A university robotics lab wants a small quadcopter that can open a closed door by itself. It presses the lever handle down, pushes the door open, then flies through. They need it for research on getting drones around buildings without touching the doors. We'd build two a year. The doors are smooth, either glass or painted, 1 m wide with a 900 mm clear opening, and hinged on the left as you push. The lever's pivot is 60 mm in from the free edge. The lever is 130 mm long and about 20 mm thick, and its middle stands 60 to 80 mm off the door. It needs 9 N at 100 mm from the pivot and turns 40 degrees. The door then gives way to about 10 N pushed halfway across.

Aim for 1.7 kg all up and five minutes in the air, on the 11.1 V, 2,200 mAh packs the lab already has. They can't place a drone exactly, so expect it to arrive anywhere in a patch 200 mm wide and 150 mm high and still find the handle. If the radio drops out while it's working the handle, the rotors must stop but it mustn't fall off the door. Students will fly it indoors, so the propellers need something round them, and it should be repairable on a bench.

We're a small prototype shop. At two a year nobody is paying for moulds, and we have no extraction for carbon dust, so we can't cut carbon fibre here.

---

**Why it has to sit on the door**

The lever needs 9 N through 100 mm × 0.70 rad = 70 mm. My first thought is to hover and press. At 1.7 kg the aircraft weighs 16.7 N, and the lever pushes back up with 9 N, so only 7.7 N of thrust is left. With 10-inch propellers on a 311 mm square, an arm must reach at least 283 mm sideways to clear the blades, which makes 9 × 0.283 = 2.5 N m of roll. Even with all 7.7 N on one side, 156 mm out, the rotors answer with 1.2 N m. Hovering fails, so the aircraft must hold on to the door.

Magnets don't hold on glass. Suction works on both kinds of door, so I use 50 mm cups rated at 66 N each. If the belly faced the door, the rotors would pull away from it. The top must face the door, so that the same thrust pushes it open.

That sets the landing. Two front cups on hinged stems point forward in flight and touch first. The frame then swings 90° about them, tail up, until two rear cups grip. A servo at the hinge would face the full weight at 335 mm, 20 × 0.335 = 6.7 N m at the mass I end up with. The rear rotors are 491 mm from the hinge and give up to 17 × 0.491 = 8.3 N m at my estimate of 8.5 N each. So the hinge stays passive, with a light spring that holds each cup forward and a stop at each end.

Flat on the door, the weight hangs about 95 mm out and the cup rows are 680 mm apart. The upper pair sees only 20 × 95 / 680 = 2.8 N of pull. The awkward moment is the level pose on two cups. Each newton that the rotors fail to carry at the hub acts 404 mm from the door, so a heel plate reaches 115 mm below the right cup and turns it into 3.5 N of pull instead of peeling.

**A push from air**

A rigid finger on a standard servo is the obvious arm. At 223 mm it needs 9 × 0.223 = 2.0 N m, against 1.1 N m rated, and it must hit the lever precisely. I prefer an air bag 136 mm across. At 2 kPa its section gives 29 N. A restraint wire along one side costs twice its 3.8 N of tension and friction, which leaves 21 N. At the relief valve's 2.5 kPa the push is 28 N. Eight pleats, 128 mm long in all, fold to 18 mm, so the stroke is 110 mm.

The servo only aims the mast that carries the folded bag, about 0.17 kg at 0.2 m or 0.33 N m. It can't take the push: 28 N acts 132 mm from its axis, 3.7 N m, above its 3.2 N m stall. A fifth cup at the mast head therefore grips the door. Even if it took all 28 N in shear, it should hold 33 N at a friction of 0.5.

The wire runs to a drum with a ratchet. Locked, it makes the filling bag curve to one side. Freed, it lets the bag straighten onto the lever. A second air chamber could steer too, but it needs more valves and hose on the mast. At 1 kPa the wire's 14.5 N becomes 7 N at the ratchet tooth. Lifting the pawl then takes 7 × (0.6 − 0.14) × 14/21 = 2.1 N, and a shape-memory actuator gives 2.9 N. With no power it stays locked.

The sole carries a small sealed cushion that drops in between lever and door, so the bag can't slide off outward.

**Two a year, and no carbon**

The booms are 10 mm square aluminium tube with a 0.8 mm wall. Full thrust at the outer hub screw gives 8.5 × 152 = 1.3 N m, or 21 MPa through the drilled section. A landing at twice the weight puts 10 N into each corner, about 300 mm beyond that screw, which makes 3 N m or 50 MPa. The tube yields at about 170 MPa, so strength is ample. Carbon tube would save about 50 g over the four, but we can't cut it. Nylon fillers keep the hub screws from crushing the tubes. The hub plates are routed phenolic laminate, which insulates beside the battery leads.

Flat aluminium parts are laser-cut, which keeps them to one thickness with no pockets. Sockets, hinge forks and the mast's ends are sintered nylon, where angled bores cost no extra set-up. Stems are acetal, turned from square bar, and the front ones serve as their own hinge bushes. The bag's foot, band and tip are PVC film drawn over formers, and its sleeve is two panels of coated fabric with heat-set pleats. The stiff PETG dome has a second skin in its crown, where the bag's moment passes to the mast. Drawn parts need draft, so the dome's former tapers by 3°.

Bamboo rods of 5 mm make the guard, 38 mm outside the blades' reach, and two bowed skids that keep the battery about 54 mm off the floor.

**Air, power and leads**

One small diaphragm pump serves the cups and one the bag. Each cup has a 0.3 mm restrictor, so that one open cup doesn't lose the rest. I estimate that the others keep 47 of 60 kPa. Valves on a drilled manifold release the rear cups before the front ones. The bag's pump also sucks it empty: 1.6 l at 3 l/min takes 32 s.

Four 920 rpm/V motors drive the propellers directly through 30 A controllers. The pack can give 88 A, against about 64 A at full throttle. Its keyed plug is the main switch. Leads and 4 mm hoses run along the booms and the guard rods, with slack at the front hinges and over the mast servo's axis.

**Putting it together**

Booms go between the hub plates first, then the controllers and the power board, which is soldered while it lies open. The driver board, deck and autopilot stack above. Motors, corner brackets, rods and hinges follow. The hinge springs lie slack until their pegs are pressed in. The manifold, pumps and mast come next, then the bag as a finished unit. The battery and propellers go on last. Motors unplug, the propellers come off with one nut each, and the hinge pins come out after a circlip.

**Where it meets the brief and where it doesn't**

- Mass 1.7 kg: missed. I add up about 1.9 kg, and 2.0 kg with leads and hoses. The netting, cameras, thicker skids and second heel plate named below come on top.
- Five minutes: missed. At 1.7 kg and 26 A, 2.2 Ah lasts 5.1 min. Hover power grows with mass to the 1.5, so I expect about 4 min on the whole charge, and less with a reserve and those additions. A second pack is no way out: at 2.2 kg the landing swing would take 22 × 0.335 = 7.4 N m of my estimated 8.3, even before them. Does the lab accept both misses?
- Lab's packs: met for 40C packs up to 34 mm wide with a T plug. Other plugs need changing.
- Lever force and travel: met on paper, 21 N for 9 N and 110 mm for 70 mm.
- Lever 60 to 80 mm off the door: met. The sole spans 16 to 120 mm off it, and the cushion ends at 46 mm, 4 mm short of the nearest lever's back.
- Pushing the door: to be tested. The hub sits about 490 mm from the pressing point, so 350 mm from the hinges, or 250 mm after a bad landing. That takes 10 × 500 / 250 = 20 N, of an estimated 34 N. After such a landing the left side also reaches 108 mm past the hinges, so a door frame that stands out from the door can get in the way.
- Landing patch: missed. With the bag straight I estimate three quarters of it. The rest needs the bag locked part-bent. The driver board must learn that, a test must show that the bent bag still presses the lever through its 70 mm, and a camera must find the lever, which nothing aboard sees yet.
- 900 mm opening: it fits, but flying through is missed, and still to be tested. It is about 760 mm wide with the bag folded and the mast swung in by 45°. That leaves 70 mm each side, less than the 100 mm by which it can miss its place. A forward camera must hold the middle well within 70 mm.
- Radio loss at the handle: met on paper. The rotors stop and the suction stays on. Four cups hold about 130 N in shear against 20 N of weight.
- Something round the propellers: met against walls, missed against hands. The guard lies about 36 mm below the blades, so a hand or a table's edge can still reach them. A second ring above the blades, with netting round the sides and over both faces, must keep hands out, and unclip for the propellers and battery. It adds weight and costs thrust, so the landing swing must be tested with it on.
- Bench repair: met for motors, propellers, hinges, rods and the bag as a unit. The rods are glued into two closed frames of four, where epoxy would mean cutting a broken one out and drilling its sockets clean. I use hot-melt glue there, so heat frees them.
- Two a year without moulds or carbon: met, with simple formers.

Two weak spots remain. If the rotors stop while it is level on the front cups, 6.7 N m lands on hinge stops 17.5 mm from the pins. That is 380 N, which I don't expect pins and cups to survive. On a lost signal there, the autopilot must therefore swing it onto the rear cups before it stops the rotors. As planned now, it stops them at once. Against motor failure or the disarm switch, stops farther out and a second heel plate have to be sized. And a landing at twice the weight puts 20 × 0.67 / 8 = 1.7 N m into each skid, or 136 MPa if I ignore the arch. That is about what bamboo bears, so thicker skids with wider sockets must be sized for the final weight, and landings need testing at it. The heel plate's edge also hangs within 1 mm of the skids' lowest line, so a nose-low landing strikes it first, and the new skids must bow deeper.

The upper ring and netting, the cameras, the part-bent lock, the farther stops, the new skids and the second heel plate aren't in the model that follows. Next:

1. Before release: prove the netting and level pose.
2. Before release: add the cameras, the part-bent lock and the new skids, then test landings, the door push and the doorway.
3. Meanwhile: ask the lab about weight, flight time and door frames.

design.py (build123d, millimetres) builds the pieces and their assembly, and ends with product, the parts list, where each made piece names the folder of its shop programs. Its other words: bodies: what moves as one, the first standing still; joins: how the copies of a body hold; joints: a tree, each at 0 in the pose drawn; after: joints that move first; holds_by: the pair that keeps a setting, or hand, or load; stops: copies that meet at the end of a range; loops: pins that close a linkage; couples: gears, screws, belts and cables; springs: their two ends; cables: drawn only; order: each copy with the way it comes from, and how far; show: about six seconds of the product at work; stands: false if it is held, hung or bolted down; mounted: what a wall, door or bench holds; along: threaded on before the wire is fixed; flexes: a piece that bends as the hinge; slings: cloth or cord fast to two bodies; yearly: how many are made in a year; spec: the ratings, loads, sizes and flows of such a product; drives: what moves each axis; tools: tool points with their payload; balances: it walks, flies, swims or balances. Part 1 of 3:

FILE: design.py
"""Door-opening quadcopter with a soft-bag arm, perched on a door with the bag blown up.

Pieces are placed in the aircraft's own axes: x right, y forward, z up. PERCHED stands it nose down, its top toward the door.
"""
import math

from build123d import *


M3_CLEAR, M4_CLEAR = 3.4, 4.5
PORT, PORT_DRILL, PORT_STUD = 5, 4.2, 4  # M5 air ports
CUP_THREAD, CUP_PITCH = 6, 1  # M6 hollow stud of the cups
WASHER, SPACER_D = (9, 0.8), 6  # ISO 7093 M3; round spacers for M3

# Booms and hub
BOOM, BOOM_WALL, BOOM_FROM, BOOM_TO = 10, 0.8, 24, 415
FILLER_W, FILLER_PAD, FILLER_WEB = BOOM - 2 * BOOM_WALL - 0.3, 10, 1.5  # fillers that keep screws from crushing the tubes
BOOM_ANGLES = (45, 135, 225, 315)
FRONT_RIGHT, FRONT_LEFT, REAR_LEFT, REAR_RIGHT = BOOM_ANGLES
ROTOR_R, TIP_R = 220, 405
HUB, HUB_CORNER, HUB_T = 124, 14, 1.5
STACK = 45  # square of the board stack
HUB_SCREWS_R = (STACK / math.sqrt(2), 68)
HUB_FACE = BOOM / 2 + HUB_T
WINDOW, WINDOW_AT = (30, 28), 35  # cable windows in the top plate
STRAP_W, STRAP_T, STRAP_SLOT = 12, 1, (3.4, 12.2)
T_PLUG_TAB, T_PLUG_AT = (24, 20), (-40, 62)

# Battery and electronics
BATTERY, BATTERY_PAD = (34, 105, 25), (30, 90, 1.5)  # hook tape on the plate and loop tape on the pack keep it from sliding under its strap
BATTERY_Z = -HUB_FACE - 2 * BATTERY_PAD[2]
STRAP_X = BATTERY[0] / 2 + STRAP_T / 2
T_PLUG, BATTERY_LEAD = (16, 13, 8), 3.8  # 4 mm2 silicone lead
BOARD_T, POWER_BOARD, DRIVER_BOARD, BOARD_HOLE, BOARD_R = 1.6, (58, 58), (72, 66), 3.2, 3
LOW_POST, HIGH_POST, DECK_POST, POST_HEX, POST_STUD = 4, 18, 15, 5.5, 8  # the high posts keep the driver board's pins off the battery leads
POWER_Z = HUB_FACE + LOW_POST
DRIVER_Z = POWER_Z + BOARD_T + HIGH_POST
DECK_Z = DRIVER_Z + BOARD_T + DECK_POST
BATTERY_PADS, ESC_PADS, DRIVER_PADS, PAD_HOLES = (7, 10), (25, 8.5), (2, -20), (3.75, 2.15, 1.15)  # wire holes of the power board
DRIVER_PLUGS = {"power": (270, 0), "pumps": (180, -5), "valves": (90, -8.5), "sensors": (90, 9.5), "servo": (0, -12), "latch": (0, -2), "link": (0, 10), "mast": (0, 18.5)}  # side, and place along it
PLUG_PITCH, LATCH_PITCH, POWER_PITCH, PLUG_Z = 2, 2.5, 3.96, DRIVER_Z + BOARD_T + 2.5  # JST PH, EH and VH; no two plugs are alike
DECK, DECK_T, SHELF = (58, 76), 1.5, (98, -31, 26)
AUTOPILOT, AUTOPILOT_PAD = (45, 70, 15), (34, 60, 4)
AUTOPILOT_Z = DECK_Z + DECK_T + AUTOPILOT_PAD[2]
LEAD_PLUG, LEAD_PLUG_DEEP, LEAD_PLUG_GRIP = (2.5, 14, 7.6), 6, 0.04  # three-way plugs at 2.54 pitch
OUTPUTS_X, INPUTS_X = (3, -3, -9, 9), (6, 12)
RECEIVER, RECEIVER_AT = (18, 36, 12), (78, -12)
ALARM, ALARM_AT = (46, 18, 10), (74, 16)
ESC, ESC_R = (45, 24, 8), 120
PHASE_PLUG, PHASE_PITCH, PHASE_R = (9, 12, 4.4), 3.5, 156  # MR30 motor connector
PHASE_Z = -(BOOM + PHASE_PLUG[2]) / 2
TIE_W, TIE_T, LOOM_W, TIES_R = 2.5, 0.8, 26, (275, 335)
TAPE_T, ROOT_WRAP, LOOM_WRAP = 0.3, (79, 96), (339, 364)  # tape round each boom's root, and round the arm's loom
AERIAL_R, AERIAL_L, AERIAL_PLAY = 356, 30, 0.4

# Rotors
MOTOR_D, MOTOR_H, MOTOR_BASE, MOTOR_DEEP, STATOR_D, STATOR_H = 28, 25, 25.6, 3.5, 22, 12  # size 2212
MOTOR_HOLES = (16, 19)  # M3 cross of a 2212 motor
MOTOR_SHAFT, MOTOR_STUD, MOTOR_SEAT = 6, 14, 12  # M6 propeller seat
MOUNT_D, MOUNT_T, MOUNT_HOLE = 28, 3, 6.5
CLAMP_L, CLAMP_T = 26, 2
MOTOR_Z = BOOM / 2 + MOUNT_T
PROP_PITCH, PROP_HUB_D, PROP_HUB_H = 114, 15, 6  # 10 x 4.5 inch
BLADE = ((4, 9, 3), (16, 13, 2.5), (30, 20, 2), (47, 26, 1.7), (65, 27, 1.5), (85, 24, 1.3), (103, 19, 1.1), (117, 13, 0.9), (127, 5, 0.7))  # radius, chord, thickness
SPINNER_D, SPINNER_H, SPINNER_SKIRT, SPINNER_NOSE, SPINNER_TAP = 16, 25, 7, 4, 12
TOMMY_D, TOMMY_Z = 2.5, 18.5

# Corner brackets and rods
ARM_AT, ARM_W, ARM_END, BRACKET_T = 345, 20, 161, 2
TIP = TIP_R / math.sqrt(2)
KNEE = 2 * TIP - ARM_AT
BRACKET_Z = BOOM / 2 + BRACKET_T
SADDLE, SADDLE_SCREWS, SADDLE_PLAY, SADDLE_CORNER, SADDLE_LEAD = (18, 23, 12), (11, 17), 0.2, 3, 0.4
SPRING_PIN = 2
ROD_D, ROD_BORE, ROD_AT, GUARD_AT = 5, 5.4, 175, 323
SOCKET_PAD, SOCKET_SCREWS, SOCKET_D, SOCKET_CROSS, SOCKET_DEEP = (26, 20, 4), 17, 9, 14, 34
CROSS_END, CROSS_Z = 340, -8
SKID_END, SKID_Z, SKID_ANGLE, SKID_STRAIGHT = 335, -3, 25, 45
SKID_RADIUS = (SKID_END - SKID_STRAIGHT * math.cos(math.radians(SKID_ANGLE))) / math.sin(math.radians(SKID_ANGLE))

# Cups, stems and perch hinges
LIP_Z, REAR_CUP_X = 95, 197
CUP = (50, 16, 7, 3, 4.4, 8)  # lip, height, neck, wall, hollow, pads
CUP_HEX, CUP_HEX_H, CUP_STUD, CUP_POST = 12, 5, 12, 8
CUP_JET, CUP_JET_L = 0.3, 1  # an open cup draws 0.65 of the pump's 3 l/min through its jet, and the others keep 47 of their 60 kPa
MAST_PRESS = 2  # the mast cup stands proud of the others, and the arm's spring presses it on with 1 N
STEM, STEM_D, STEM_BORE, STEM_TAP, STEM_FOOT, STEM_PORT, STEM_SCREW = 15, 14, 5, 13.5, 27, 20.5, 11.5
STEM_TOP = LIP_Z - CUP[1] - CUP_HEX_H
HINGE_Y, HINGE_Z, HINGE_PIN, HINGE_HOLE = 335, 26, 3, 3.1
HINGE_TAIL, HINGE_FOOT, HINGE_PORT, HINGE_PEG = 6, 24, 17, 10  # along the front stem
PEG_L, HINGE_LEAD = 20, 0.5  # the peg ends flush with the stem's far side; lead-in of the pin's and the peg's holes
CHEEK_T, CHEEK_R, ARBOR_D, ARBOR_L, HINGE_PLAY = 4, 6.5, 6, 12, 0.3
FORK_X = (-STEM / 2 - HINGE_PLAY - CHEEK_T, STEM / 2 + HINGE_PLAY + ARBOR_L + CHEEK_T)
FORK_BACK, FORK_BASE, FORK_TRAP, BRIDGE_Z = 12, 6, 4, (13, 18)
CLIP_GROOVE, CLIP_W, CLIP_LAND = 2.3, 0.65, 1.3  # DIN 6799 size 2.3
PIN_L = FORK_X[1] - FORK_X[0] + 2 * (HINGE_PLAY + CLIP_W + CLIP_LAND)
COIL_WIRE, COIL_R, COIL_PITCH, COIL_TURNS, COIL_X, COIL_LEGS, COIL_FREE = 1, 4, 1.05, 8, 9, (11.5, 17), 150
COIL_LEAN = math.degrees(math.asin((COIL_R + (COIL_WIRE + SPRING_PIN) / 2) / HINGE_PEG))
COIL_ANGLE = 360 * COIL_TURNS + 180 + COIL_LEAN
HEEL, HEEL_T, HEEL_FROM, HEEL_NOTCH, HEEL_FACE = (115, 128), 2, -13, 28, 91.5
HEEL_POSTS, HEEL_SCREW, COLLAR_Z, COLLAR_H, COLLAR_EAR = (22, 42), (2.4, 4), 54, 10, 13

# Air supply
PUMP_MOTOR, PUMP_HEAD, PUMP_GAP, PUMP_SADDLE = (24.4, 31), (27, 27), 7, (16, 24)
PUMP_AXIS, PUMP_BLOWS, PUMP_SUCKS = PUMP_GAP + PUMP_MOTOR[0] / 2, -6, 6  # outlet and inlet nozzle
ROD_PUMP_Y, CORNER_PUMP_Y = 12, 196
MANIFOLD_L, MANIFOLD_W, MANIFOLD_AT, MANIFOLD_SCREWS, MANIFOLD_TAP, GALLERY, STATIONS = 68, 15, 56, 9, 8, 25, (12, 26)  # a valve's vent passes its neighbour's as it is screwed in
BARB_HEX, BARB_HEX_H, BARB_D, BARB_L, BARB_BORE, BRANCH_Z = 7, 3, 3, 7, 2, 6
VALVE_D, VALVE_L, VALVE_VENT, CHECK_L, SENSOR_L = 10, 26, 21, 14, 10
CROSS_W, CROSS_H, CROSS_PORT, CROSS_TURN = 12, 16, 7.5, -45  # cross fitting on the bag's inlet

# Mast
MAST_X, SERVO_Y, MAST_Z, MAST_FROM, MAST_TO = 331, -329, 29, 17, 223
SERVO_CASE, SERVO_UP, SERVO_DOWN, SERVO_AX = (40.4, 20), 10, 26.7, 10.1  # standard servo
SERVO_EARS, SERVO_EAR_T, SERVO_HOLES, SPLINE_D, SPLINE_Z = 54.5, 2.5, (49.5, 10), 5.9, (11.6, 15.4)
SERVO_Z = BRACKET_Z - SERVO_EAR_T
SERVO_MID = SERVO_Y + SERVO_CASE[0] / 2 - SERVO_AX
HORN_D, HORN_T, HORN_SCREWS_R = 20, 2.5, 7
SOCKET, MAST_BORE, SLIDER_BORE = 15, 10.4, 10.7
ROOT_Z = MAST_Z - SOCKET / 2
HEAD_L, HEAD_SCREW, HEAD_PLATE, HOLDER_T, HOLDER_W, HOLDER_D = 30, 23, 2.5, 4, 20, 44
SWELL_T, SWELL_FOOT, SWELL_TOP, NUT_ROOM = 9, (-48, 12), (-24, -6), 21  # the holder's swelling, along it from the inlet; counterbore for the inlet nut's socket
ROOT_D, ROOT_T, ROOT_NECK, ROOT_END, ROOT_SCREW, ROOT_LUG, ROOT_EYE, EYE_W = 24, 5.5, 9, 63, MAST_FROM + HEAD_SCREW, 24, 52, 18
LUG_T, LUG_W, WIRE_D, WIRE_EYE = 3, 7, 0.8, 2
SLIDER_L, SLIDER_WALL = 20, 1.7
RETURN_SPRING, RETURN_TENSION = (0.5, 8.5, 72, 50), 0.25  # wire, outside, coils, free length; initial tension: 2.25 N with the bag full, 0.35 N with it folded
RETURN_L = MAST_TO - HEAD_L - LUG_T - ROOT_LUG
DRUM_AT, DRUM_D, DRUM_FLANGE, DRUM_TURNS, DRUM_AXLE, DRUM_PLAY = (18, 3.5), 10, 15, 3.25, 10, 0.5
DRUM_ROWS, DRUM_KNOT = (1, 5, 2.7, 0.8), 6  # heights of flange, barrel, ratchet and thrust boss; radius of the wires' holes
KNOT_POCKET = (7, 4, 1.7)  # radius, diameter and depth of the upper knot's room
RATCHET_R, RATCHET_TOOTH, RATCHET_TEETH, RATCHET_FLANK = 12, 1.6, 16, 8
FLANK = math.tan(math.radians(RATCHET_FLANK))
PAWL_HOOK, PAWL_TAIL, PAWL_LIFT, PAWL_T, PAWL_HUB, PAWL_W, PAWL_AXLE, PAWL_BOSS, PAWL_PLAY = 14, 21, 10, 1.5, 10, 2.5, 3, 1, 0.1
PAWL_AT = (DRUM_AT[0] - PAWL_HOOK, DRUM_AT[1] - RATCHET_R + RATCHET_TOOTH / 2)
PAWL_Z = ROOT_Z - PAWL_BOSS - PAWL_AXLE / 2
SMA_AXIS, SMA_FROM, SMA_CASE, SMA_SCREWS, SMA_PIN, SMA_HEAD = 2.5, 6, (6, 34, 5.5), (24, 36), 1.5, 3.4
SMA_X, SMA_PIN_Y, SMA_Z = PAWL_AT[0] - PAWL_TAIL, PAWL_AT[1], ROOT_Z + HEAD_PLATE + SMA_AXIS
SMA_STROKE = PAWL_TAIL * math.tan(math.radians(PAWL_LIFT))
BIAS_SPRING = (0.25, 3.2, 10, 17)  # wire, outside, coils, free length
BIAS_L = SMA_FROM - SMA_PIN_Y - SMA_HEAD / 2

# Bag: a pleated sleeve and a plain foot under a stiff dome
BAG_AT, BAG_ANGLE, BAG_R, FILM = (413, -478, 16), 22, 68, 0.3
WIRE_Z = BAG_AT[2]
DOME_ROUND, DOME_SKIRT = 46, 22
DOME_T, DOME_SHEET, BAG_DRAFT = 0.5, 0.65, 3  # its wall at the crown, the sheet that it is drawn from, and the formers' draft
DOUBLER_T, DOUBLER_SHEET, DOUBLER_H = 0.9, 1, 4.5  # a second skin in the crown leads the bag's moment out into the curved shoulder
BAG_STROKE, BAG_BEND, SEAM_LAP, PANELS, SEAM_AT = 110, 45, 8, 2, 20  # the welded laps, the sleeve's panels, and a seam's angle from the wire
TAPER = math.tan(math.radians(BAG_DRAFT))
BAND = (10, 40)  # its last lap lies under the sleeve
PLEATS, PLEAT_PITCH, PLEAT_HIGH = 8, 16, 1  # blown up, the pleats lie almost smooth
FOOT_RIM = BAND[1] + PLEATS * PLEAT_PITCH
PLEAT_STACK = PLEATS * PLEAT_PITCH - BAG_STROKE  # the folded pleats take 18 mm
SLEEVE = (BAND[1] - SEAM_LAP, FOOT_RIM + SEAM_LAP)
DOME_R, CUFF_R = BAG_R - FILM - (BAND[1] - DOME_SKIRT) * TAPER, BAG_R - SEAM_LAP * TAPER  # at the dome's rim, and inside the sleeve's two ends
FOOT_FLOOR, FOOT_SLANT, FOOT_ROUND = 204, 12, 15
FOOT_SHIFT, TIP_FLANGE = 11, 52  # the sole lies toward the door
CUSHION, CUSHION_SUNK, CUSHION_OFF = (32, 11), 3, 35  # radius and half thickness of the lens
LEVER_OFF = 65  # the sole takes levers whose middle stands 55 to 100 off the cups' plane
SOLE_OFF = LIP_Z - BAG_AT[2] - FOOT_SHIFT
GUIDE, GUIDE_AT, ANCHOR, GUIDE_EYE = (12, 8), 18, (30, 8), 5  # glued pads of the wire's guides and of its anchor
INLET_D, INLET_FLANGE, INLET_T, INLET_L = 10, 38, 1.5, 10

UP, DOWN = (Align.CENTER, Align.CENTER, Align.MIN), (Align.CENTER, Align.CENTER, Align.MAX)
FLIP = Rot(180, 0, 0)
HUB_HEIGHT = HINGE_Y + HEEL_FROM + HEEL[1]
PERCHED = Pos(0, 0, HUB_HEIGHT) * Rot(-90, 0, 0)
SINE, COSINE = math.sin(math.radians(BAG_ANGLE)), math.cos(math.radians(BAG_ANGLE))
BAG = Plane(BAG_AT, x_dir=(COSINE, -SINE, 0), z_dir=(-SINE, -COSINE, 0)).location
FLOOR = Pos(0, FOOT_SHIFT, -FOOT_FLOOR) * Rot(0, 180 - FOOT_SLANT, 0)
SERVO = Pos(MAST_X, SERVO_Y, SERVO_Z) * Rot(0, 0, -90)
ROOT = Pos(MAST_X, SERVO_Y, 0)
HEAD = Pos(MAST_X, SERVO_Y - MAST_TO, 0)
HOLDER = HEAD.inverse() * BAG * Pos(0, 0, BAG_R)
CORNER = Pos(TIP, -TIP, 0)


def slab(x, y, z):
    """A box between two values on each axis."""
    return Solid.make_box(x[1] - x[0], y[1] - y[0], z[1] - z[0], Plane((x[0], y[0], z[0])))


def both(size):
    return -size / 2, size / 2


def sink(d, lead=0.5):
    """The cone that chamfers the mouth of a hole which runs down from z = 0."""
    return Solid.make_cone(d / 2 - 0.1, d / 2 + lead, lead + 0.1, Plane((0, 0, -lead - 0.1)))


def drilled(d, depth):
    """A blind hole down from z = 0, with the drill's point."""
    point = d / 2 / math.tan(math.radians(59))
    with BuildPart(mode=Mode.PRIVATE) as hole:
        Cylinder(d / 2, depth, align=DOWN)
        add(Solid.make_cone(0, d / 2, point, Plane((0, 0, -depth - point))))
    return hole.part


# ---------------------------------------------------------------- frame

def hub_outline():
    with BuildSketch(mode=Mode.PRIVATE) as outline:
        Rectangle(HUB, HUB)
        chamfer(outline.vertices(), HUB_CORNER)
        fillet(outline.vertices(), 4)
    return outline.sketch


def hub_holes():
    return [(r * math.cos(math.radians(a)), r * math.sin(math.radians(a))) for r in HUB_SCREWS_R for a in BOOM_ANGLES]


def make_top_plate():
    outline = hub_outline()
    with BuildPart() as plate:
        with BuildSketch():
            add(outline)
            with PolarLocations(WINDOW_AT, 4):
                RectangleRounded(*WINDOW, 3, mode=Mode.SUBTRACT)
        extrude(amount=HUB_T)
        with Locations(*hub_holes()):
            Hole(M3_CLEAR / 2)
    return plate.part


def make_bottom_plate():
    outline = hub_outline()
    with BuildPart() as plate:
        with BuildSketch() as shape:
            add(outline)
            with Locations((T_PLUG_AT[0] + T_PLUG[0] / 2, T_PLUG_AT[1])):
                RectangleRounded(*T_PLUG_TAB, 4)  # tab for the battery plug
            fillet(shape.vertices().filter_by(lambda v: abs(v.Y - HUB / 2) < 1 and abs(abs(v.X - T_PLUG_AT[0] - T_PLUG[0] / 2) - T_PLUG_TAB[0] / 2) < 0.01), 2)
            with Locations((-STRAP_X, 0), (STRAP_X, 0)):
                RectangleRounded(*STRAP_SLOT, 1.2, mode=Mode.SUBTRACT)
        extrude(amount=HUB_T)
        with Locations(*hub_holes()):
            Hole(M3_CLEAR / 2)
    return plate.part


def square_tube(start, end):
    with BuildPart(mode=Mode.PRIVATE) as tube:
        with BuildSketch(Plane.YZ.offset(start)):
            Rectangle(BOOM, BOOM)
            Rectangle(BOOM - 2 * BOOM_WALL, BOOM - 2 * BOOM_WALL, mode=Mode.SUBTRACT)
        extrude(amount=end - start)
    return tube.part


BOOM_HOLES = (*HUB_SCREWS_R, ROTOR_R - MOTOR_HOLES[0] / 2, ROTOR_R + MOTOR_HOLES[0] / 2)


def make_boom():
    tube = square_tube(BOOM_FROM, BOOM_TO)
    with BuildPart() as boom:
        add(tube)
        with Locations(*[(r, 0) for r in BOOM_HOLES]):
            Hole(M3_CLEAR / 2)
        with Locations((TIP_R, 0, 0)):
            Cylinder(SPRING_PIN / 2, BOOM, align=DOWN, mode=Mode.SUBTRACT)
    return boom.part


def tube_filler(screws, hole):
    """Pushed into a tube's end and glued: a solid pad round each screw, on a web that sets its depth."""
    with BuildPart() as filler:
        add(slab((0, screws[-1]), both(FILLER_WEB), both(FILLER_W)))
        with Locations(*[(x, 0) for x in screws]):
            Box(FILLER_PAD, FILLER_W, FILLER_W)
        chamfer(filler.faces().sort_by(Axis.X)[-1].edges(), 0.6)
        with Locations(*[(x, 0) for x in screws]):
            Hole(hole / 2)
    return filler.part


def make_boom_filler():
    return tube_filler([r - BOOM_FROM for r in HUB_SCREWS_R], M3_CLEAR + 0.3)


def make_mast_filler():
    return tube_filler([HEAD_SCREW], M4_CLEAR)


def motor_holes():
    return [(s * MOTOR_HOLES[0] / 2, 0) for s in (-1, 1)] + [(0, s * MOTOR_HOLES[1] / 2) for s in (-1, 1)]


def make_motor_mount():
    with BuildPart() as mount:
        with BuildSketch():
            Circle(MOUNT_D / 2)
            Circle(MOUNT_HOLE / 2, mode=Mode.SUBTRACT)
            with Locations(*motor_holes()):
                Circle(M3_CLEAR / 2, mode=Mode.SUBTRACT)
        extrude(amount=MOUNT_T)
    return mount.part


def make_motor_clamp():
    """Under the boom, it leads the motor screws' pull into the tube's side walls."""
    with BuildPart() as clamp:
        with BuildSketch():
            RectangleRounded(CLAMP_L, BOOM, 2)
            with Locations(*motor_holes()[:2]):
                Circle(M3_CLEAR / 2, mode=Mode.SUBTRACT)
        extrude(amount=CLAMP_T)
    return clamp.part


def spinner_nut():
    with BuildPart() as spinner:
        with BuildSketch(Plane.XZ):
            with BuildLine():
                Polyline((SPINNER_NOSE / 2, SPINNER_H), (0, SPINNER_H), (0, 0), (SPINNER_D / 2, 0), (SPINNER_D / 2, SPINNER_SKIRT))
                TangentArc((SPINNER_D / 2, SPINNER_SKIRT), (SPINNER_NOSE / 2, SPINNER_H), tangent=(0, 1))
            make_face()
        revolve(axis=Axis.Z)
        with Locations(FLIP):
            add(drilled(MOTOR_SHAFT - 1, SPINNER_TAP + 1.5), mode=Mode.SUBTRACT)
            Cylinder(MOTOR_SHAFT / 2, SPINNER_TAP, align=DOWN, mode=Mode.SUBTRACT)
        with Locations((0, 0, TOMMY_Z)):
            Cylinder(TOMMY_D / 2, SPINNER_D, rotation=(0, 90, 0), mode=Mode.SUBTRACT)
    return spinner.part


def make_spinner():
    return spinner_nut()


def make_left_hand_spinner():
    return spinner_nut()


def saddle_holes():
    return [(x, y) for x in both(SADDLE_SCREWS[0]) for y in both(SADDLE_SCREWS[1])]


def make_corner_bracket():
    """Lies round the boom's tip; turned over, it serves the other hand."""
    outer, inner, knee = ARM_AT + ARM_W / 2 - TIP, ARM_AT - ARM_W / 2 - TIP, KNEE - TIP
    mitre, end = ARM_W / 2 * math.tan(math.radians(22.5)), ARM_END - TIP
    with BuildPart() as bracket:
        with BuildSketch() as shape:
            Polygon((outer, end), (outer, knee + mitre), (knee + mitre, outer), (end, outer), (end, inner), (knee - mitre, inner), (inner, knee - mitre), (inner, end), align=None)
            fillet(shape.vertices(), 5)
            with Locations(*[p for s in both(SOCKET_SCREWS) for p in ((ROD_AT + s - TIP, ARM_AT - TIP), (ARM_AT - TIP, ROD_AT + s - TIP))]):
                Circle(M3_CLEAR / 2, mode=Mode.SUBTRACT)
            with Locations(Rot(0, 0, 45)), Locations(*saddle_holes(), *[(0, MANIFOLD_AT + s) for s in both(MANIFOLD_SCREWS)]):
                Circle(M3_CLEAR / 2, mode=Mode.SUBTRACT)
            with Locations((REAR_CUP_X - TIP, ARM_AT - TIP)):
                Circle(M4_CLEAR / 2, mode=Mode.SUBTRACT)
        extrude(amount=BRACKET_T / 2, both=True)
    return bracket.part


def make_tip_saddle():
    with BuildPart() as saddle:
        Box(*SADDLE, align=DOWN)
        fillet(saddle.edges().filter_by(Axis.Z), SADDLE_CORNER)
        Box(SADDLE[0], BOOM + SADDLE_PLAY, BOOM, align=DOWN, mode=Mode.SUBTRACT)
        chamfer(saddle.edges().filter_by(Axis.X).group_by(Axis.Z)[-1].sort_by(Axis.Y)[1:3], SADDLE_LEAD)
        with Locations(*saddle_holes()):
            Hole(M3_CLEAR / 2)
        Hole(SPRING_PIN / 2)
    return saddle.part


def rod_socket(end, z, angle):
    """Screws under a bracket's end; takes a guard rod across it and an inner rod that ends at (end, z) and dips by angle."""
    guard = Pos(0, GUARD_AT - ARM_AT, 0) * Rot(0, 90, 0)
    inner = Pos(0, end - ARM_AT, z) * Rot(90 + angle, 0, 0)
    with BuildPart() as socket:
        with BuildSketch(Plane.XY.offset(BOOM / 2)):
            RectangleRounded(*SOCKET_PAD[:2], 4)
        extrude(amount=-SOCKET_PAD[2])
        add(slab(both(SOCKET_D - 1), (GUARD_AT - ARM_AT, end - ARM_AT + 3), (z, BOOM / 2)))
        with Locations(guard):
            Cylinder(SOCKET_D / 2, SOCKET_CROSS)
        with Locations(inner * Pos(0, 0, -3)):
            Cylinder(SOCKET_D / 2, SOCKET_DEEP + 3, align=UP)
        with Locations(guard):
            Cylinder(ROD_BORE / 2, SOCKET_CROSS, mode=Mode.SUBTRACT)
        with Locations(inner):
            Cylinder(ROD_BORE / 2, SOCKET_DEEP, align=UP, mode=Mode.SUBTRACT)
        with Locations(inner * Pos(0, 0, SOCKET_DEEP), guard * Pos(0, 0, SOCKET_CROSS / 2), guard * FLIP * Pos(0, 0, SOCKET_CROSS / 2)):
            add(sink(ROD_BORE), mode=Mode.SUBTRACT)
        with Locations(*[(x, 0, BOOM / 2) for x in both(SOCKET_SCREWS)]):
            Hole(M3_CLEAR / 2, SOCKET_PAD[2])
    return socket.part


def make_cross_socket():
    return rod_socket(CROSS_END, CROSS_Z, 0)


def make_skid_socket():
    return rod_socket(SKID_END, SKID_Z, SKID_ANGLE)


GUARD_L = 2 * ROD_AT + SOCKET_CROSS


def straight_rod(length):
    with BuildPart() as rod:
        Cylinder(ROD_D / 2, length, rotation=(0, 90, 0))
    return rod.part


def make_guard_rod():
    return straight_rod(GUARD_L)


def make_cross_rod():
    return straight_rod(2 * CROSS_END)


def make_skid():
    dip = math.radians(SKID_ANGLE)
    with BuildPart() as skid:
        with BuildLine(Plane.YZ) as path:
            PolarLine((-SKID_END, SKID_Z), SKID_STRAIGHT, -SKID_ANGLE)
            JernArc((-SKID_END + SKID_STRAIGHT * math.cos(dip), SKID_Z - SKID_STRAIGHT * math.sin(dip)), (math.cos(dip), -math.sin(dip)), SKID_RADIUS, 2 * SKID_ANGLE)
            PolarLine((SKID_END, SKID_Z), SKID_STRAIGHT, 180 + SKID_ANGLE)
        with BuildSketch(Plane((0, -SKID_END, SKID_Z), z_dir=(0, math.cos(dip), -math.sin(dip)))):
            Circle(ROD_D / 2)
        sweep(path=path.wire())
    return skid.part


def make_aerial_holder():
    """Glued astride the boom, it holds the aerial's sleeve away from the metal."""
    with BuildPart() as holder:
        with BuildSketch(Plane.YZ):
            RectangleRounded(BOOM + 4, BOOM + 4, 1.5)
            with Locations((BOOM / 2, 0)):
                Rectangle(2 * BOOM, BOOM + AERIAL_PLAY, mode=Mode.SUBTRACT)
        extrude(amount=6, both=True)
        with Locations(Pos(0, -BOOM / 2 - 1, 0) * Rot(90, 0, 0)):
            Cone(5, 4, AERIAL_L - BOOM / 2 - 1, align=UP)
        with Locations(Pos(0, -AERIAL_L, 0) * Rot(90, 0, 0)):
            Cylinder(1.5, AERIAL_L - BOOM, align=DOWN, mode=Mode.SUBTRACT)
        add(slab((-6, 0), (-BOOM - 6, -BOOM + 1), both(3)), mode=Mode.SUBTRACT)  # way in for the lead
    return holder.part


# ---------------------------------------------------------------- cups and perch hinges

def stem(low, foot, port, top, hinged):
    """Square at the foot, where the hose comes in; round and hollow up to the cup."""
    with BuildPart() as body:
        add(slab(both(STEM), both(STEM), (low, foot)))
        with Locations((0, 0, foot)):
            Cylinder(STEM_D / 2, top - foot, align=UP)
        chamfer(body.edges().group_by(Axis.Z)[-1], 0.5)
        with Locations((0, 0, top)):
            Cylinder(CUP_THREAD / 2, STEM_TAP, align=DOWN, mode=Mode.SUBTRACT)
            add(drilled(STEM_BORE, top - port + 2), mode=Mode.SUBTRACT)
        with Locations(Pos(-STEM / 2, 0, port) * Rot(0, -90, 0)):
            Cylinder(PORT / 2, STEM / 2 - 2, align=DOWN, mode=Mode.SUBTRACT)
            add(drilled(PORT_DRILL, STEM / 2), mode=Mode.SUBTRACT)
        if hinged:
            Cylinder(HINGE_HOLE / 2, STEM, rotation=(0, 90, 0), mode=Mode.SUBTRACT)
            with Locations((0, 0, HINGE_PEG)):
                Cylinder(SPRING_PIN / 2, STEM, rotation=(0, 90, 0), mode=Mode.SUBTRACT)
            for d, side, z in ((HINGE_HOLE, 1, 0), (SPRING_PIN, -1, HINGE_PEG)):
                with Locations(Pos(side * STEM / 2, 0, z) * Rot(0, side * 90, 0)):
                    add(sink(d, HINGE_LEAD), mode=Mode.SUBTRACT)
        else:
            with Locations(FLIP):
                Cylinder(2, STEM_SCREW, align=DOWN, mode=Mode.SUBTRACT)
                add(drilled(3.3, STEM_SCREW + 2), mode=Mode.SUBTRACT)
    return body.part


FRONT_STEM = (-HINGE_TAIL, HINGE_FOOT, HINGE_PORT, STEM_TOP - HINGE_Z, True)
REAR_STEM = (0, STEM_FOOT, STEM_PORT, STEM_TOP - BRACKET_Z, False)
MAST_STEM = (0, STEM_FOOT, STEM_PORT, STEM_TOP + MAST_PRESS - ROOT_Z - SOCKET, False)


def make_front_stem():
    return stem(*FRONT_STEM)


def make_rear_stem():
    return stem(*REAR_STEM)


def make_mast_stem():
    return stem(*MAST_STEM)


def make_hinge_fork():
    """The bridge stops the stem upright, the ledge stops it pointing forward."""
    low, front = BRACKET_Z - HINGE_Z, ARM_AT + ARM_W / 2 - HINGE_Y
    deck, inside = low + FORK_BASE, FORK_X[1] - CHEEK_T
    with BuildPart() as fork:
        add(slab((-SOCKET_PAD[0] / 2, FORK_X[1]), (-FORK_BACK, front), (low, deck)))
        fillet(fork.edges().filter_by(Axis.Z).group_by(Axis.Y)[-1], 3)
        with BuildSketch(Plane.YZ.offset(FORK_X[0]), Plane.YZ.offset(inside)):
            Polygon((-FORK_BACK, deck), (CHEEK_R, deck), (CHEEK_R, 0), (0, CHEEK_R - 1), (-STEM / 2, BRIDGE_Z[0]), (-STEM / 2, BRIDGE_Z[1]), (-FORK_BACK, BRIDGE_Z[1]), align=None)
            Circle(CHEEK_R)
        extrude(amount=CHEEK_T)
        add(slab(FORK_X, (-FORK_BACK, -STEM / 2), BRIDGE_Z))
        add(slab((inside - 3, FORK_X[1]), (-STEM / 2, -COIL_R - COIL_WIRE / 2), BRIDGE_Z))  # seat of the spring's fixed leg
        add(slab(both(STEM), (front - 5, front), (deck, -STEM / 2)))
        with Locations(Pos(inside, 0, 0) * Rot(0, -90, 0)):
            Cylinder(ARBOR_D / 2, ARBOR_L, align=UP)
        chamfer(fork.edges().filter_by(GeomType.CIRCLE).filter_by(lambda e: abs(e.arc_center.X - inside + ARBOR_L) < 0.01 and e.radius == ARBOR_D / 2), 0.5)
        Cylinder(HINGE_HOLE / 2, 3 * FORK_X[1], rotation=(0, 90, 0), mode=Mode.SUBTRACT)
        with Locations(*[Pos(x, 0, 0) * Rot(0, 90, 0) for x in (FORK_X[0] + CHEEK_T, FORK_X[1])]):
            add(sink(HINGE_HOLE, HINGE_LEAD), mode=Mode.SUBTRACT)
        with Locations(*[(x, ARM_AT - HINGE_Y, deck) for x in both(SOCKET_SCREWS)]):
            Hole(M3_CLEAR / 2, FORK_BASE)
        with BuildSketch(Plane.XY.offset(deck)):
            with Locations(*[(x, ARM_AT - HINGE_Y) for x in both(SOCKET_SCREWS)]):
                RegularPolygon(2.9, 6, major_radius=False)
        extrude(amount=-FORK_TRAP, mode=Mode.SUBTRACT)
    return fork.part


def make_hinge_pin():
    with BuildPart() as pin:
        Cylinder(HINGE_PIN / 2, PIN_L, align=UP)
        chamfer(pin.edges().filter_by(GeomType.CIRCLE), 0.3)
        with BuildSketch(Plane.XY.offset(CLIP_LAND), Plane.XY.offset(PIN_L - CLIP_LAND - CLIP_W)):
            Circle(HINGE_PIN)
            Circle(CLIP_GROOVE / 2, mode=Mode.SUBTRACT)
        extrude(amount=CLIP_W, mode=Mode.SUBTRACT)
    return pin.part


def coil_path():
    """From the leg on the stem's peg, round the arbor along z, to the leg on the fork."""
    coil = Edge.make_helix(COIL_PITCH, COIL_PITCH * COIL_ANGLE / 360, COIL_R, lefthand=True).rotate(Axis.Z, COIL_LEAN)
    first, last = (Vector((coil % t).X, (coil % t).Y).normalized() * leg for t, leg in zip((0, 1), COIL_LEGS))
    return [Edge.make_line(coil @ 0 - first, coil @ 0), coil, Edge.make_line(coil @ 1, coil @ 1 + last)]


def make_hinge_spring():
    path = coil_path()
    with BuildPart() as spring:
        with BuildSketch(Plane(path[0] @ 0, z_dir=path[0] % 0)):
            Circle(COIL_WIRE / 2)
        sweep(path=Wire(path), is_frenet=True)
    return spring.part


def make_heel_bracket():
    """Clamps on the right front stem and carries the heel plate on two posts."""
    height = HEEL_FACE - HEEL_T - COLLAR_Z
    posts = [(s * HEEL_POSTS[0], HEEL_POSTS[1]) for s in (-1, 1)]
    with BuildPart() as bracket:
        with BuildSketch():
            Circle(STEM_D / 2 + 3)
            with Locations((0, -COLLAR_EAR + 2)):
                Rectangle(8, 12)
            for x, y in posts:
                with Locations((x / 2, y / 2)):
                    Rectangle(math.hypot(x, y), 3, rotation=math.degrees(math.atan2(y, x)))
            with Locations((0, HEEL_POSTS[1])):
                Rectangle(2 * HEEL_POSTS[0], 2.5)
        extrude(amount=COLLAR_H)
        with Locations(*posts):
            Cylinder(4, height, align=UP)
        Hole(STEM_D / 2)
        with Locations(FLIP):
            add(sink(STEM_D), mode=Mode.SUBTRACT)
        add(slab(both(1.2), (-2 * COLLAR_EAR, 0), (0, COLLAR_H)), mode=Mode.SUBTRACT)
        with Locations((0, -COLLAR_EAR, COLLAR_H / 2)):
            Cylinder(M3_CLEAR / 2, 10, rotation=(0, 90, 0), mode=Mode.SUBTRACT)
        with Locations(*[(x, y, height) for x, y in posts]):
            Hole(0.85, 10)
    return bracket.part


def make_heel_plate():
    with BuildPart() as plate:
        with BuildSketch():
            with Locations((0, HEEL_FROM + HEEL[1] / 2)):
                RectangleRounded(*HEEL, 3)
            Circle(HEEL_NOTCH, mode=Mode.SUBTRACT)
        extrude(amount=HEEL_T)
        with Locations(*[(s * HEEL_POSTS[0], HEEL_POSTS[1], HEEL_T) for s in (-1, 1)]):
            CounterSinkHole(HEEL_SCREW[0] / 2, HEEL_SCREW[1] / 2, counter_sink_angle=90)
    return plate.part


# ---------------------------------------------------------------- air supply and electronics

def make_pump_saddle():
    """Its back lies on a bracket, or its groove on a guard rod."""
    with BuildPart() as saddle:
        with BuildSketch():
            with Locations((0, (PUMP_GAP + 2) / 2)):
                Rectangle(PUMP_SADDLE[0], PUMP_GAP + 2)
            with Locations((0, PUMP_AXIS)):
                Circle(PUMP_MOTOR[0] / 2, mode=Mode.SUBTRACT)
            Circle(ROD_D / 2, mode=Mode.SUBTRACT)
        extrude(amount=PUMP_SADDLE[1] / 2, both=True)
    return saddle.part


def manifold_ports():
    """On the top and on the inner side; the vacuum gallery lies toward -x, the bag's gallery toward +x."""
    spots = [s * x for s in (-1, 1) for x in STATIONS]
    return {x: Pos(x, 0, MANIFOLD_W / 2) for x in spots[:3]}, {x: Pos(x, MANIFOLD_W / 2, 0) * Rot(-90, 0, 0) for x in spots}


MANIFOLD_ENDS = [Pos(s * MANIFOLD_L / 2, 0, 0) * Rot(0, s * 90, 0) for s in (-1, 1)]


def make_manifold():
    top, side = manifold_ports()
    with BuildPart() as block:
        Box(MANIFOLD_L, MANIFOLD_W, MANIFOLD_W)
        with Locations(*top.values(), *side.values()):
            add(drilled(PORT_DRILL, MANIFOLD_W / 2), mode=Mode.SUBTRACT)
        with Locations(*MANIFOLD_ENDS):
            add(drilled(PORT_DRILL, GALLERY), mode=Mode.SUBTRACT)
        with Locations(*top.values(), *side.values(), *MANIFOLD_ENDS):
            Cylinder(PORT / 2, PORT_STUD + 1, align=DOWN, mode=Mode.SUBTRACT)
        with Locations(*[Pos(x, 0, -MANIFOLD_W / 2) * FLIP for x in both(MANIFOLD_SCREWS)]):
            Cylinder(1.5, MANIFOLD_TAP, align=DOWN, mode=Mode.SUBTRACT)
            add(drilled(2.5, MANIFOLD_TAP + 2), mode=Mode.SUBTRACT)
    return block.part


def board(size):
    with BuildPart() as bare:
        with BuildSketch():
            RectangleRounded(*size, BOARD_R)
            with GridLocations(STACK, STACK, 2, 2):
                Circle(BOARD_HOLE / 2, mode=Mode.SUBTRACT)
        extrude(amount=BOARD_T)
    return bare.part


def esc_pads(side):
    """One wire hole for each boom: plus on its left, minus on its right."""
    return [Rot(0, 0, angle + 45 * side) * Pos(ESC_PADS[0], -side * ESC_PADS[1]) for angle in BOOM_ANGLES]


def make_power_board():
    bare = board(POWER_BOARD)
    with BuildPart() as power:
        add(bare)
        for side in (-1, 1):
            for spots, d in zip(([(side * BATTERY_PADS[0], BATTERY_PADS[1])], esc_pads(side), [(side * DRIVER_PADS[0], DRIVER_PADS[1])]), PAD_HOLES):
                with Locations(*spots):
                    Hole(d / 2)
    return power.part


def make_driver_board():
    return board(DRIVER_BOARD)


def make_deck():
    with BuildPart() as deck:
        with BuildSketch() as shape:
            Rectangle(*DECK)
            Polygon((0, SHELF[1]), (RECEIVER_AT[0] + RECEIVER[0] / 2 + 1, SHELF[1]), (SHELF[0], 0), (SHELF[0], SHELF[2]), (0, SHELF[2]), align=None)
            fillet(shape.vertices(), 2.5)
            with Locations((48, -11)):
                RectangleRounded(24, 28, 4, mode=Mode.SUBTRACT)
            with GridLocations(STACK, STACK, 2, 2):
                Circle(M3_CLEAR / 2, mode=Mode.SUBTRACT)
        extrude(amount=DECK_T)
    return deck.part


def pad(size):
    with BuildPart() as foam:
        with BuildSketch():
            RectangleRounded(*size[:2], 3)
        extrude(amount=size[2])
    return foam.part


def make_battery_pad():
    return pad(BATTERY_PAD)


def make_autopilot_pad():
    return pad(AUTOPILOT_PAD)


# ---------------------------------------------------------------- mast

BRACE_OUTLINE = ((335, -161), (335, -205), (322, -282), (316, -288), (316, -341), (298, -334), (278, -313), (281, -306), (305, -282), (291, -268), (214, -345),
                 (214, -355), (274, -355), (274, -326), (291, -344), (314, -352), (346, -352), (346, -288), (342, -282), (354, -211), (362, -206), (362, -176), (355, -171), (355, -161))


def servo_holes():
    return [(MAST_X + x, SERVO_MID + y) for x in both(SERVO_HOLES[1]) for y in both(SERVO_HOLES[0])]


def make_arm_brace():
    """Closes a triangle over the rear right bracket and carries the servo at its apex."""
    with BuildPart() as brace:
        with BuildSketch() as shape:
            with Locations(CORNER.inverse()):
                Polygon(*BRACE_OUTLINE[::-1], align=None)
            fillet(shape.vertices(), 1.5)
            with Locations(CORNER.inverse()):
                with Locations((MAST_X, SERVO_MID)):
                    RectangleRounded(SERVO_CASE[1] + 0.6, SERVO_CASE[0] + 0.6, 1, mode=Mode.SUBTRACT)
                with Locations(*servo_holes(), *[(ARM_AT, s - ROD_AT) for s in both(SOCKET_SCREWS)]):
                    Circle(M3_CLEAR / 2, mode=Mode.SUBTRACT)
            with Locations(Rot(0, 0, REAR_RIGHT)), Locations(*saddle_holes()):
                Circle(M3_CLEAR / 2, mode=Mode.SUBTRACT)
        extrude(amount=BRACKET_T, dir=(0, 0, 1))
    return brace.part


def make_mast():
    tube = square_tube(MAST_FROM, MAST_TO)
    with BuildPart() as mast:
        add(tube)
        with Locations((ROOT_SCREW, 0, 0)):
            Cylinder(M3_CLEAR / 2, BOOM, rotation=(90, 0, 0), mode=Mode.SUBTRACT)
        with Locations((MAST_TO - HEAD_SCREW, 0)):
            Hole(M4_CLEAR / 2)
    return mast.part


def tube_pocket(mouth, floor, size):
    """A square bore along y at the mast's height, with a lead-in at its mouth."""
    way = math.copysign(1, floor - mouth)
    with BuildPart(mode=Mode.PRIVATE) as pocket:
        for y, w in ((mouth, size + 1), (mouth + way * 0.5, size), (floor, size)):
            with BuildSketch(Plane.XZ.offset(-y)):
                with Locations((0, MAST_Z)):
                    Rectangle(w, w)
        loft(ruled=True)
    return pocket.part


def wire_lug(y, top):
    """An eye under the mast, from y forward."""
    with BuildPart(mode=Mode.PRIVATE) as lug:
        with BuildSketch(Plane.XZ.offset(-y)):
            with Locations((0, WIRE_Z)):
                Circle(LUG_W / 2)
                Rectangle(LUG_W, top - WIRE_Z, align=(Align.CENTER, Align.MIN))
                Circle(WIRE_EYE / 2, mode=Mode.SUBTRACT)
        extrude(amount=-LUG_T)
    return lug.part


def make_mast_root():
    top = ROOT_Z + SOCKET
    pocket, lug = tube_pocket(-ROOT_END, -MAST_FROM, MAST_BORE), wire_lug(-ROOT_LUG, ROOT_Z)
    with BuildPart() as root:
        add(slab(both(SOCKET), (-ROOT_END, -ROOT_NECK), (ROOT_Z, top)))
        fillet(root.edges().filter_by(Axis.Y), 1.5)
        with BuildSketch(Plane.XY.offset(ROOT_Z)):
            Circle(ROOT_D / 2)
        extrude(amount=ROOT_T)
        add(lug)
        with BuildSketch(Plane.XZ.offset(ROOT_EYE)):  # eye for the hoses and leads
            with Locations((0, top + 3)):
                RectangleRounded(EYE_W + 4, 10, 3)
                RectangleRounded(EYE_W, 6, 2, mode=Mode.SUBTRACT)
        extrude(amount=2, both=True)
        add(pocket, mode=Mode.SUBTRACT)
        Hole(3.25)
        with PolarLocations(HORN_SCREWS_R, 4, 45):
            Hole(M3_CLEAR / 2)
        with Locations((0, -ROOT_SCREW, MAST_Z)):
            Cylinder(M3_CLEAR / 2, SOCKET, rotation=(0, 90, 0), mode=Mode.SUBTRACT)
    return root.part


def make_wire_slider():
    pocket, lug = tube_pocket(SLIDER_L, 0, SLIDER_BORE), wire_lug(0, MAST_Z - SLIDER_BORE / 2)
    with BuildPart() as slider:
        with BuildSketch(Plane.XZ):
            with Locations((0, MAST_Z)):
                RectangleRounded(SLIDER_BORE + 2 * SLIDER_WALL, SLIDER_BORE + 2 * SLIDER_WALL, 1.5)
        extrude(amount=-SLIDER_L)
        add(lug)
        add(pocket, mode=Mode.SUBTRACT)
    return slider.part


HOLDER_EYE = Pos(16, -10.5, HOLDER_T + 2) * Rot(0, 90 + BAG_ANGLE, 0)


def bag_holder(reach):
    """The pad on the dome's crown; it swells where the bag's moment passes into the head's plate."""
    with BuildPart(mode=Mode.PRIVATE) as holder:
        with BuildSketch() as outline:
            Circle(HOLDER_D / 2)
            Polygon((-reach, -HOLDER_W / 4), (0, -HOLDER_W), (0, HOLDER_W), (-reach, 3 * HOLDER_W / 4), align=None)
        extrude(amount=SWELL_T)
        with BuildSketch(Plane.XZ):
            Polygon(*[(x, HOLDER_T) for x in SWELL_FOOT], *[(x, SWELL_T) for x in SWELL_TOP[::-1]], align=None)
        extrude(amount=HOLDER_D, both=True, mode=Mode.INTERSECT)
        Hole(NUT_ROOM / 2)
        extrude(outline.sketch, amount=HOLDER_T)
    return holder.part


def make_mast_head():
    """Holds the bag's dome on its pad, and the wire's lock on its plate."""
    top, plate = ROOT_Z + SOCKET, ROOT_Z + HEAD_PLATE
    reach = (HOLDER.position.X - SOCKET / 2 + 2) / COSINE
    near, far = ((HOLDER * Pos(t, 0, HOLDER_T / 2)).position for t in (1 - reach, -INLET_D - 2))
    holder, pocket, lug = bag_holder(reach), tube_pocket(HEAD_L, 0, MAST_BORE), wire_lug(HEAD_L - LUG_T, ROOT_Z)
    side, front, rear = -SOCKET / 2 - 0.5, SMA_FROM + SMA_CASE[1], PAWL_AT[1] - PAWL_HUB / 2 - 0.5
    with BuildPart() as head:
        add(slab(both(SOCKET), (-3, HEAD_L + 1), (ROOT_Z, top)))
        with BuildSketch(Plane.XY.offset(ROOT_Z)) as web:
            Polygon((SMA_X - 3.5, SMA_FROM), (-2, rear), (PAWL_AT[0] + 6, rear), (far.X, far.Y), (near.X, near.Y), (side, HEAD_L - 2), (side, front), (SMA_X - 3.5, front), align=None)
            fillet(web.vertices(), 2)
        extrude(amount=HEAD_PLATE)
        with Locations(HOLDER):
            add(holder)
        add(slab(both(SOCKET), (HEAD_L, 2 * HEAD_L), (0, top)), mode=Mode.SUBTRACT)  # room for the slider
        add(lug)
        with Locations((*PAWL_AT, ROOT_Z)):
            Cylinder(PAWL_HUB / 2 - 0.5, PAWL_BOSS, align=DOWN)
        with Locations(HOLDER * HOLDER_EYE):
            Cylinder(3, LUG_T)
            Cylinder(WIRE_EYE / 2, LUG_T + 2, mode=Mode.SUBTRACT)
        add(pocket, mode=Mode.SUBTRACT)
        with Locations((*PAWL_AT, plate), (*DRUM_AT, plate)):
            Hole(M3_CLEAR / 2, DRUM_AXLE)
        with Locations((0, HEAD_SCREW, top)):
            Hole(M4_CLEAR / 2, SOCKET)
        with Locations(*[(SMA_X, y, plate) for y in SMA_SCREWS]):
            Hole(1.2, HEAD_PLATE)
        with Locations(HOLDER):
            Cylinder(INLET_D / 2 + 0.25, HOLDER_T, align=UP, mode=Mode.SUBTRACT)
    return head.part


def make_wire_drum():
    """One length of the wire winds on as the other pays out; each is tied in a hole of its own flange."""
    flange, barrel, ratchet, boss = DRUM_ROWS
    lean = FLANK * RATCHET_TOOTH / 2
    teeth = [Vector(*corner).rotate(Axis.Z, 360 * k / RATCHET_TEETH) for k in range(RATCHET_TEETH) for corner in ((-lean, -RATCHET_R), (lean, RATCHET_TOOTH - RATCHET_R))]
    with BuildPart() as drum:
        Cylinder(DRUM_FLANGE / 2, flange, align=UP)
        Cylinder(DRUM_D / 2, flange + barrel + ratchet + boss, align=UP)
        with BuildSketch(Plane.XY.offset(flange + barrel)):
            Polygon(*teeth, align=None)
        extrude(amount=ratchet)
        Hole(SPACER_D / 2 + 0.15)
        with Locations((0, DRUM_KNOT)):
            Hole(0.75)
        with Locations((0, KNOT_POCKET[0], flange + barrel + ratchet - KNOT_POCKET[2])):
            Cylinder(KNOT_POCKET[1] / 2, ratchet, align=UP, mode=Mode.SUBTRACT)
    return drum.part


def make_pawl():
    """Its hook slopes with the teeth's flanks: too little to be thrown out, enough to ease its lifting under load."""
    below, point = -RATCHET_TOOTH / 2 - 0.5, RATCHET_TOOTH / 2 - 0.2
    with BuildPart() as pawl:
        with BuildSketch():
            Circle(PAWL_HUB / 2)
            Polygon((0, -PAWL_HUB / 2 + 0.5), (PAWL_HOOK + PAWL_W, below - PAWL_W), (PAWL_HOOK + PAWL_W, point - 0.5), *[(PAWL_HOOK + FLANK * y, y) for y in (point, below)],
                    (PAWL_HOOK / 2, below), (0, PAWL_W), align=None)
            with Locations((-PAWL_TAIL / 2, 0)):
                SlotCenterToCenter(PAWL_TAIL + 1.6, 2 * PAWL_W)
            Circle((SPACER_D + PAWL_PLAY) / 2, mode=Mode.SUBTRACT)
            with Locations((-PAWL_TAIL - 0.1, 0)):
                SlotCenterToCenter(1, SMA_PIN + 0.3, mode=Mode.SUBTRACT)
        extrude(amount=PAWL_T)
    return pawl.part


def coil_spring(size, length):
    with BuildPart() as spring:
        with BuildSketch():
            Circle(size[1] / 2)
            Circle(size[1] / 2 - size[0], mode=Mode.SUBTRACT)
        extrude(amount=length)
    return spring.part


def make_return_spring():
    return coil_spring(RETURN_SPRING, RETURN_L)


def make_bias_spring():
    return coil_spring(BIAS_SPRING, BIAS_L)


# ---------------------------------------------------------------- bag

def dome_body(inset):
    with BuildPart(mode=Mode.PRIVATE) as body:
        with BuildSketch(Plane.XY.offset(-DOME_SKIRT)):
            Circle(DOME_R - inset)
        extrude(amount=BAG_R + DOME_SKIRT - inset, taper=BAG_DRAFT)
        fillet(body.edges().group_by(Axis.Z)[-1], DOME_ROUND - inset)
    return body.part


def make_bag_dome():
    outside, inside = dome_body(0), dome_body(DOME_T)
    with BuildPart() as dome:
        add(outside)
        add(inside, mode=Mode.SUBTRACT)
        Hole(INLET_D / 2)
    return dome.part


def make_dome_doubler():
    outside, inside = dome_body(DOME_T), dome_body(DOME_T + DOUBLER_T)
    with BuildPart() as doubler:
        add(outside)
        add(inside, mode=Mode.SUBTRACT)
        split(bisect_by=Plane.XY.offset(BAG_R - DOME_T - DOUBLER_H), keep=Keep.TOP)
        Hole(INLET_D / 2)
    return doubler.part

def film_shell(line, inset, start=0, arc=360):
    """One thickness of film, its outside inset from a line of radii and heights, turned about z."""
    with BuildPart(mode=Mode.PRIVATE) as shell:
        with BuildSketch(Plane.XZ.rotated((0, 0, start))):
            Polygon(*[(r - inset - FILM, z) for r, z in line], *[(r - inset, z) for r, z in line[::-1]], align=None)
        revolve(axis=Axis.Z, revolution_arc=arc)
    return shell.part


def band_radius(down):
    return BAG_R - (BAND[1] - down) * TAPER


BAND_LINE = [(band_radius(down), -down) for down in BAND]
SLEEVE_LINE = [(CUFF_R + FILM, -SLEEVE[0]), *[(BAG_R + FILM + PLEAT_HIGH * (k % 2), -BAND[1] - k * PLEAT_PITCH / 2) for k in range(2 * PLEATS + 1)], (CUFF_R + FILM, -SLEEVE[1])]
PANEL_ANGLE, LAP_ANGLE, LAP_STEP = 360 / PANELS, math.degrees(SEAM_LAP / BAG_R), 0.3
LAP_FROM = (PANEL_ANGLE - LAP_ANGLE) / 2


def make_bag_sleeve():
    """One panel of the sleeve, with its pleats heat-set in it; one edge steps out and laps over the next panel."""
    panel, lap = film_shell(SLEEVE_LINE, 0, LAP_FROM - PANEL_ANGLE, PANEL_ANGLE), film_shell(SLEEVE_LINE, -FILM, LAP_FROM - LAP_STEP, LAP_ANGLE + LAP_STEP)
    with BuildPart() as sleeve:
        add(panel)
        add(lap)
        split(bisect_by=Plane.YZ.offset((BAG_R + 2 * FILM + PLEAT_HIGH) * math.cos(math.radians(LAP_FROM + LAP_ANGLE))), keep=Keep.TOP)
    return sleeve.part


def make_bag_band():
    """A seamless ring that laps over the dome's rim and under the sleeve's edge, and joins them."""
    ring = film_shell(BAND_LINE, 0)
    with BuildPart() as band:
        add(ring)
    return band.part


FOOT_ROWS = (0, 14, 28, 42, 55, 68, 80)  # degrees round the quarter ellipse from the cuff to the sole
FOOT_CUFF = SEAM_LAP + ANCHOR[1]


def foot_body(inset):
    start, radius = FOOT_RIM + FOOT_CUFF, BAG_R - FOOT_CUFF * TAPER
    with BuildPart(mode=Mode.PRIVATE) as body:
        for row in FOOT_ROWS:
            inward = (1 - math.cos(math.radians(row))) / (1 - math.cos(math.radians(FOOT_ROWS[-1])))
            down = math.sin(math.radians(row)) / math.sin(math.radians(FOOT_ROWS[-1]))
            with BuildSketch(Plane(Pos(0, FOOT_SHIFT * inward, -start - (FOOT_FLOOR - start) * down) * Rot(0, -FOOT_SLANT * down, 0)).offset(inset * down)):
                Circle(radius - FOOT_ROUND * inward - inset * (1 - inward))
        loft()
        with Locations((0, 0, -start)):
            Cone(radius - inset, BAG_R - inset, FOOT_CUFF, align=UP)
    return body.part


def make_bag_foot():
    """The plain end of the bag, a shallow dish that is slanted to lie along the pressed lever."""
    outside, inside = foot_body(0), foot_body(FILM)
    with BuildPart() as foot:
        add(outside)
        add(inside, mode=Mode.SUBTRACT)
    return foot.part


def tip_body(inset):
    with BuildPart(mode=Mode.PRIVATE) as body:
        with BuildSketch(Plane.XY.offset(-CUSHION_SUNK)):
            with Locations((0, SOLE_OFF - CUSHION_OFF)):
                Ellipse(CUSHION[0] - inset, CUSHION[1] - inset)
            split(bisect_by=Plane.YZ)
        revolve(axis=Axis((0, 0, -CUSHION_SUNK), (0, 1, 0)), revolution_arc=-180)
        split(bisect_by=Plane.XY, keep=Keep.TOP)
    return body.part


def make_bag_tip():
    """A grippy sole for the lever, with a sealed air cushion that drops in between lever and door."""
    outside, inside = tip_body(0), tip_body(FILM)
    with BuildPart() as tip:
        Cylinder(TIP_FLANGE, FILM, align=UP)
        add(outside)
        add(inside, mode=Mode.SUBTRACT)
    return tip.part


def wire_tab(pad, flare, horn=0):
    """An eye for the wire, on a pad that is curved to the bag and flares with it toward its tip; a horn carries the eye back over the folded pleats."""
    low, axis = BAG_R + flare * pad[1], (-BAG_R, 0)
    with BuildPart() as tab:
        with Locations(axis):
            Cone(low + 1.2, BAG_R + 1.2, pad[1], align=DOWN)
        Box(BAG_R, *pad, align=DOWN, mode=Mode.INTERSECT)
        add(slab((0, GUIDE_EYE), both(5), (-pad[1], 0)))
        with Locations(axis):
            Cone(low, BAG_R, pad[1], align=DOWN, mode=Mode.SUBTRACT)
        with Locations((GUIDE_EYE, 0, -pad[1])):
            Cylinder(2.5, pad[1] + horn, align=UP)
            Hole(WIRE_EYE / 2)
    return tab.part


def make_wire_guide():
    return wire_tab(GUIDE, TAPER)


def make_wire_anchor():
    return wire_tab(ANCHOR, -TAPER, SEAM_LAP + PLEAT_STACK)


def make_bag_inlet():
    with BuildPart() as inlet:
        Cylinder(INLET_D / 2, INLET_L, align=UP)  # M10 x 1
        chamfer(inlet.edges().group_by(Axis.Z)[-1], 0.6)
        Cylinder(INLET_FLANGE / 2, INLET_T, align=DOWN)
        Hole(PORT_DRILL / 2)
        with Locations((0, 0, INLET_L)):
            Hole(PORT / 2, PORT_STUD + 2)
    return inlet.part


# ---------------------------------------------------------------- bought units

def make_motor_base():
    with BuildPart() as base:
        with BuildSketch():
            Circle(MOTOR_BASE / 2)
            with PolarLocations(MOTOR_BASE / 2, 4, 45):
                Circle(4.4, mode=Mode.SUBTRACT)
        extrude(amount=MOTOR_DEEP)
        Cylinder(4.4, MOTOR_H - 3, align=UP)  # bearing tube
        with Locations(*motor_holes()):
            Hole(1.5)
        Hole(1.65)
        with Locations((0, 0, 0), (0, 0, MOTOR_H - 6)):
            Cylinder(3.5, 3, align=UP, mode=Mode.SUBTRACT)
    return base.part


def make_motor_bearing():
    with BuildPart() as bearing:
        Cylinder(3.5, 3, align=UP)
        Hole(1.52)
        with BuildSketch(Plane.XY, Plane.XY.offset(2.8)):  # shields
            Circle(3)
            Circle(2.1, mode=Mode.SUBTRACT)
        extrude(amount=0.2, mode=Mode.SUBTRACT)
    return bearing.part


def make_motor_stator():
    with BuildPart() as stator:
        with Locations((0, 0, (MOTOR_DEEP + MOTOR_H - 2.6) / 2)):
            Cylinder(STATOR_D / 2, STATOR_H)
            Cylinder(STATOR_D / 2 - 1, MOTOR_H - 3.4 - MOTOR_DEEP)  # the coils stand out above and below
            Hole(4.4)
            with PolarLocations(STATOR_D * 0.42, 12):
                Box(STATOR_D * 0.3, 0.9, MOTOR_H, mode=Mode.SUBTRACT)
    return stator.part


def make_motor_bell():
    with BuildPart() as bell:
        with Locations((0, 0, MOTOR_DEEP + 0.5)):
            Cylinder(MOTOR_D / 2, MOTOR_H - MOTOR_DEEP - 1.5, align=UP)
        chamfer(bell.edges().group_by(Axis.Z)[-1], 1.2)
        Cylinder(MOTOR_D / 2 - 1.2, MOTOR_H - 2.5, align=UP, mode=Mode.SUBTRACT)
        with Locations((0, 0, MOTOR_H / 2 + 0.5)), PolarLocations(STATOR_D / 2 + 1.1, 14):
            Box(1.7, 4, STATOR_H)  # magnets
        with PolarLocations(8.8, 6, 30):
            Hole(2.2)
        with Locations((0, 0, MOTOR_H)):
            Cylinder(MOTOR_SEAT / 2, 2.5, align=DOWN)
            Cylinder(1.5, MOTOR_H, align=DOWN)
            Cylinder(MOTOR_SHAFT / 2, MOTOR_STUD, align=UP)
        chamfer(bell.edges().group_by(Axis.Z)[-1], 0.6)
    return bell.part


def propeller(hand):
    with BuildPart() as blade:
        for r, chord, thick in BLADE:
            twist = min(math.degrees(math.atan(PROP_PITCH / (2 * math.pi * r))), 8 + 0.7 * r)
            with BuildSketch(Plane.YZ.offset(r)):
                with Locations((0, PROP_HUB_H / 2)):
                    SlotOverall(chord, thick, rotation=hand * twist)
        loft()
    with BuildPart() as prop:
        with PolarLocations(0, 2):
            add(blade.part)
        Cylinder(PROP_HUB_D / 2, PROP_HUB_H, align=UP)
        Hole(MOTOR_SHAFT / 2 + 0.05)
    return prop.part


def make_propeller_ccw():
    return propeller(1)


def make_propeller_cw():
    return propeller(-1)


def sleeved(size, radius):
    with BuildPart() as unit:
        Box(*size, align=UP)
        fillet(unit.edges(), radius)
    return unit.part


def make_speed_controller():
    with BuildPart() as esc:
        Box(*ESC, align=DOWN)
        fillet(esc.edges().filter_by(Axis.X), 2.5)
        with Locations(Pos(-ESC[0] / 2 + 9, 0, -ESC[2] + 1) * Rot(90, 0, 0)):
            Cylinder(4, 16)  # the capacitor under the sleeve
    return esc.part


def ring(outside, bore, length):
    with BuildPart() as sleeve:
        Cylinder(outside / 2, length, align=UP)
        Hole(bore / 2)
    return sleeve.part
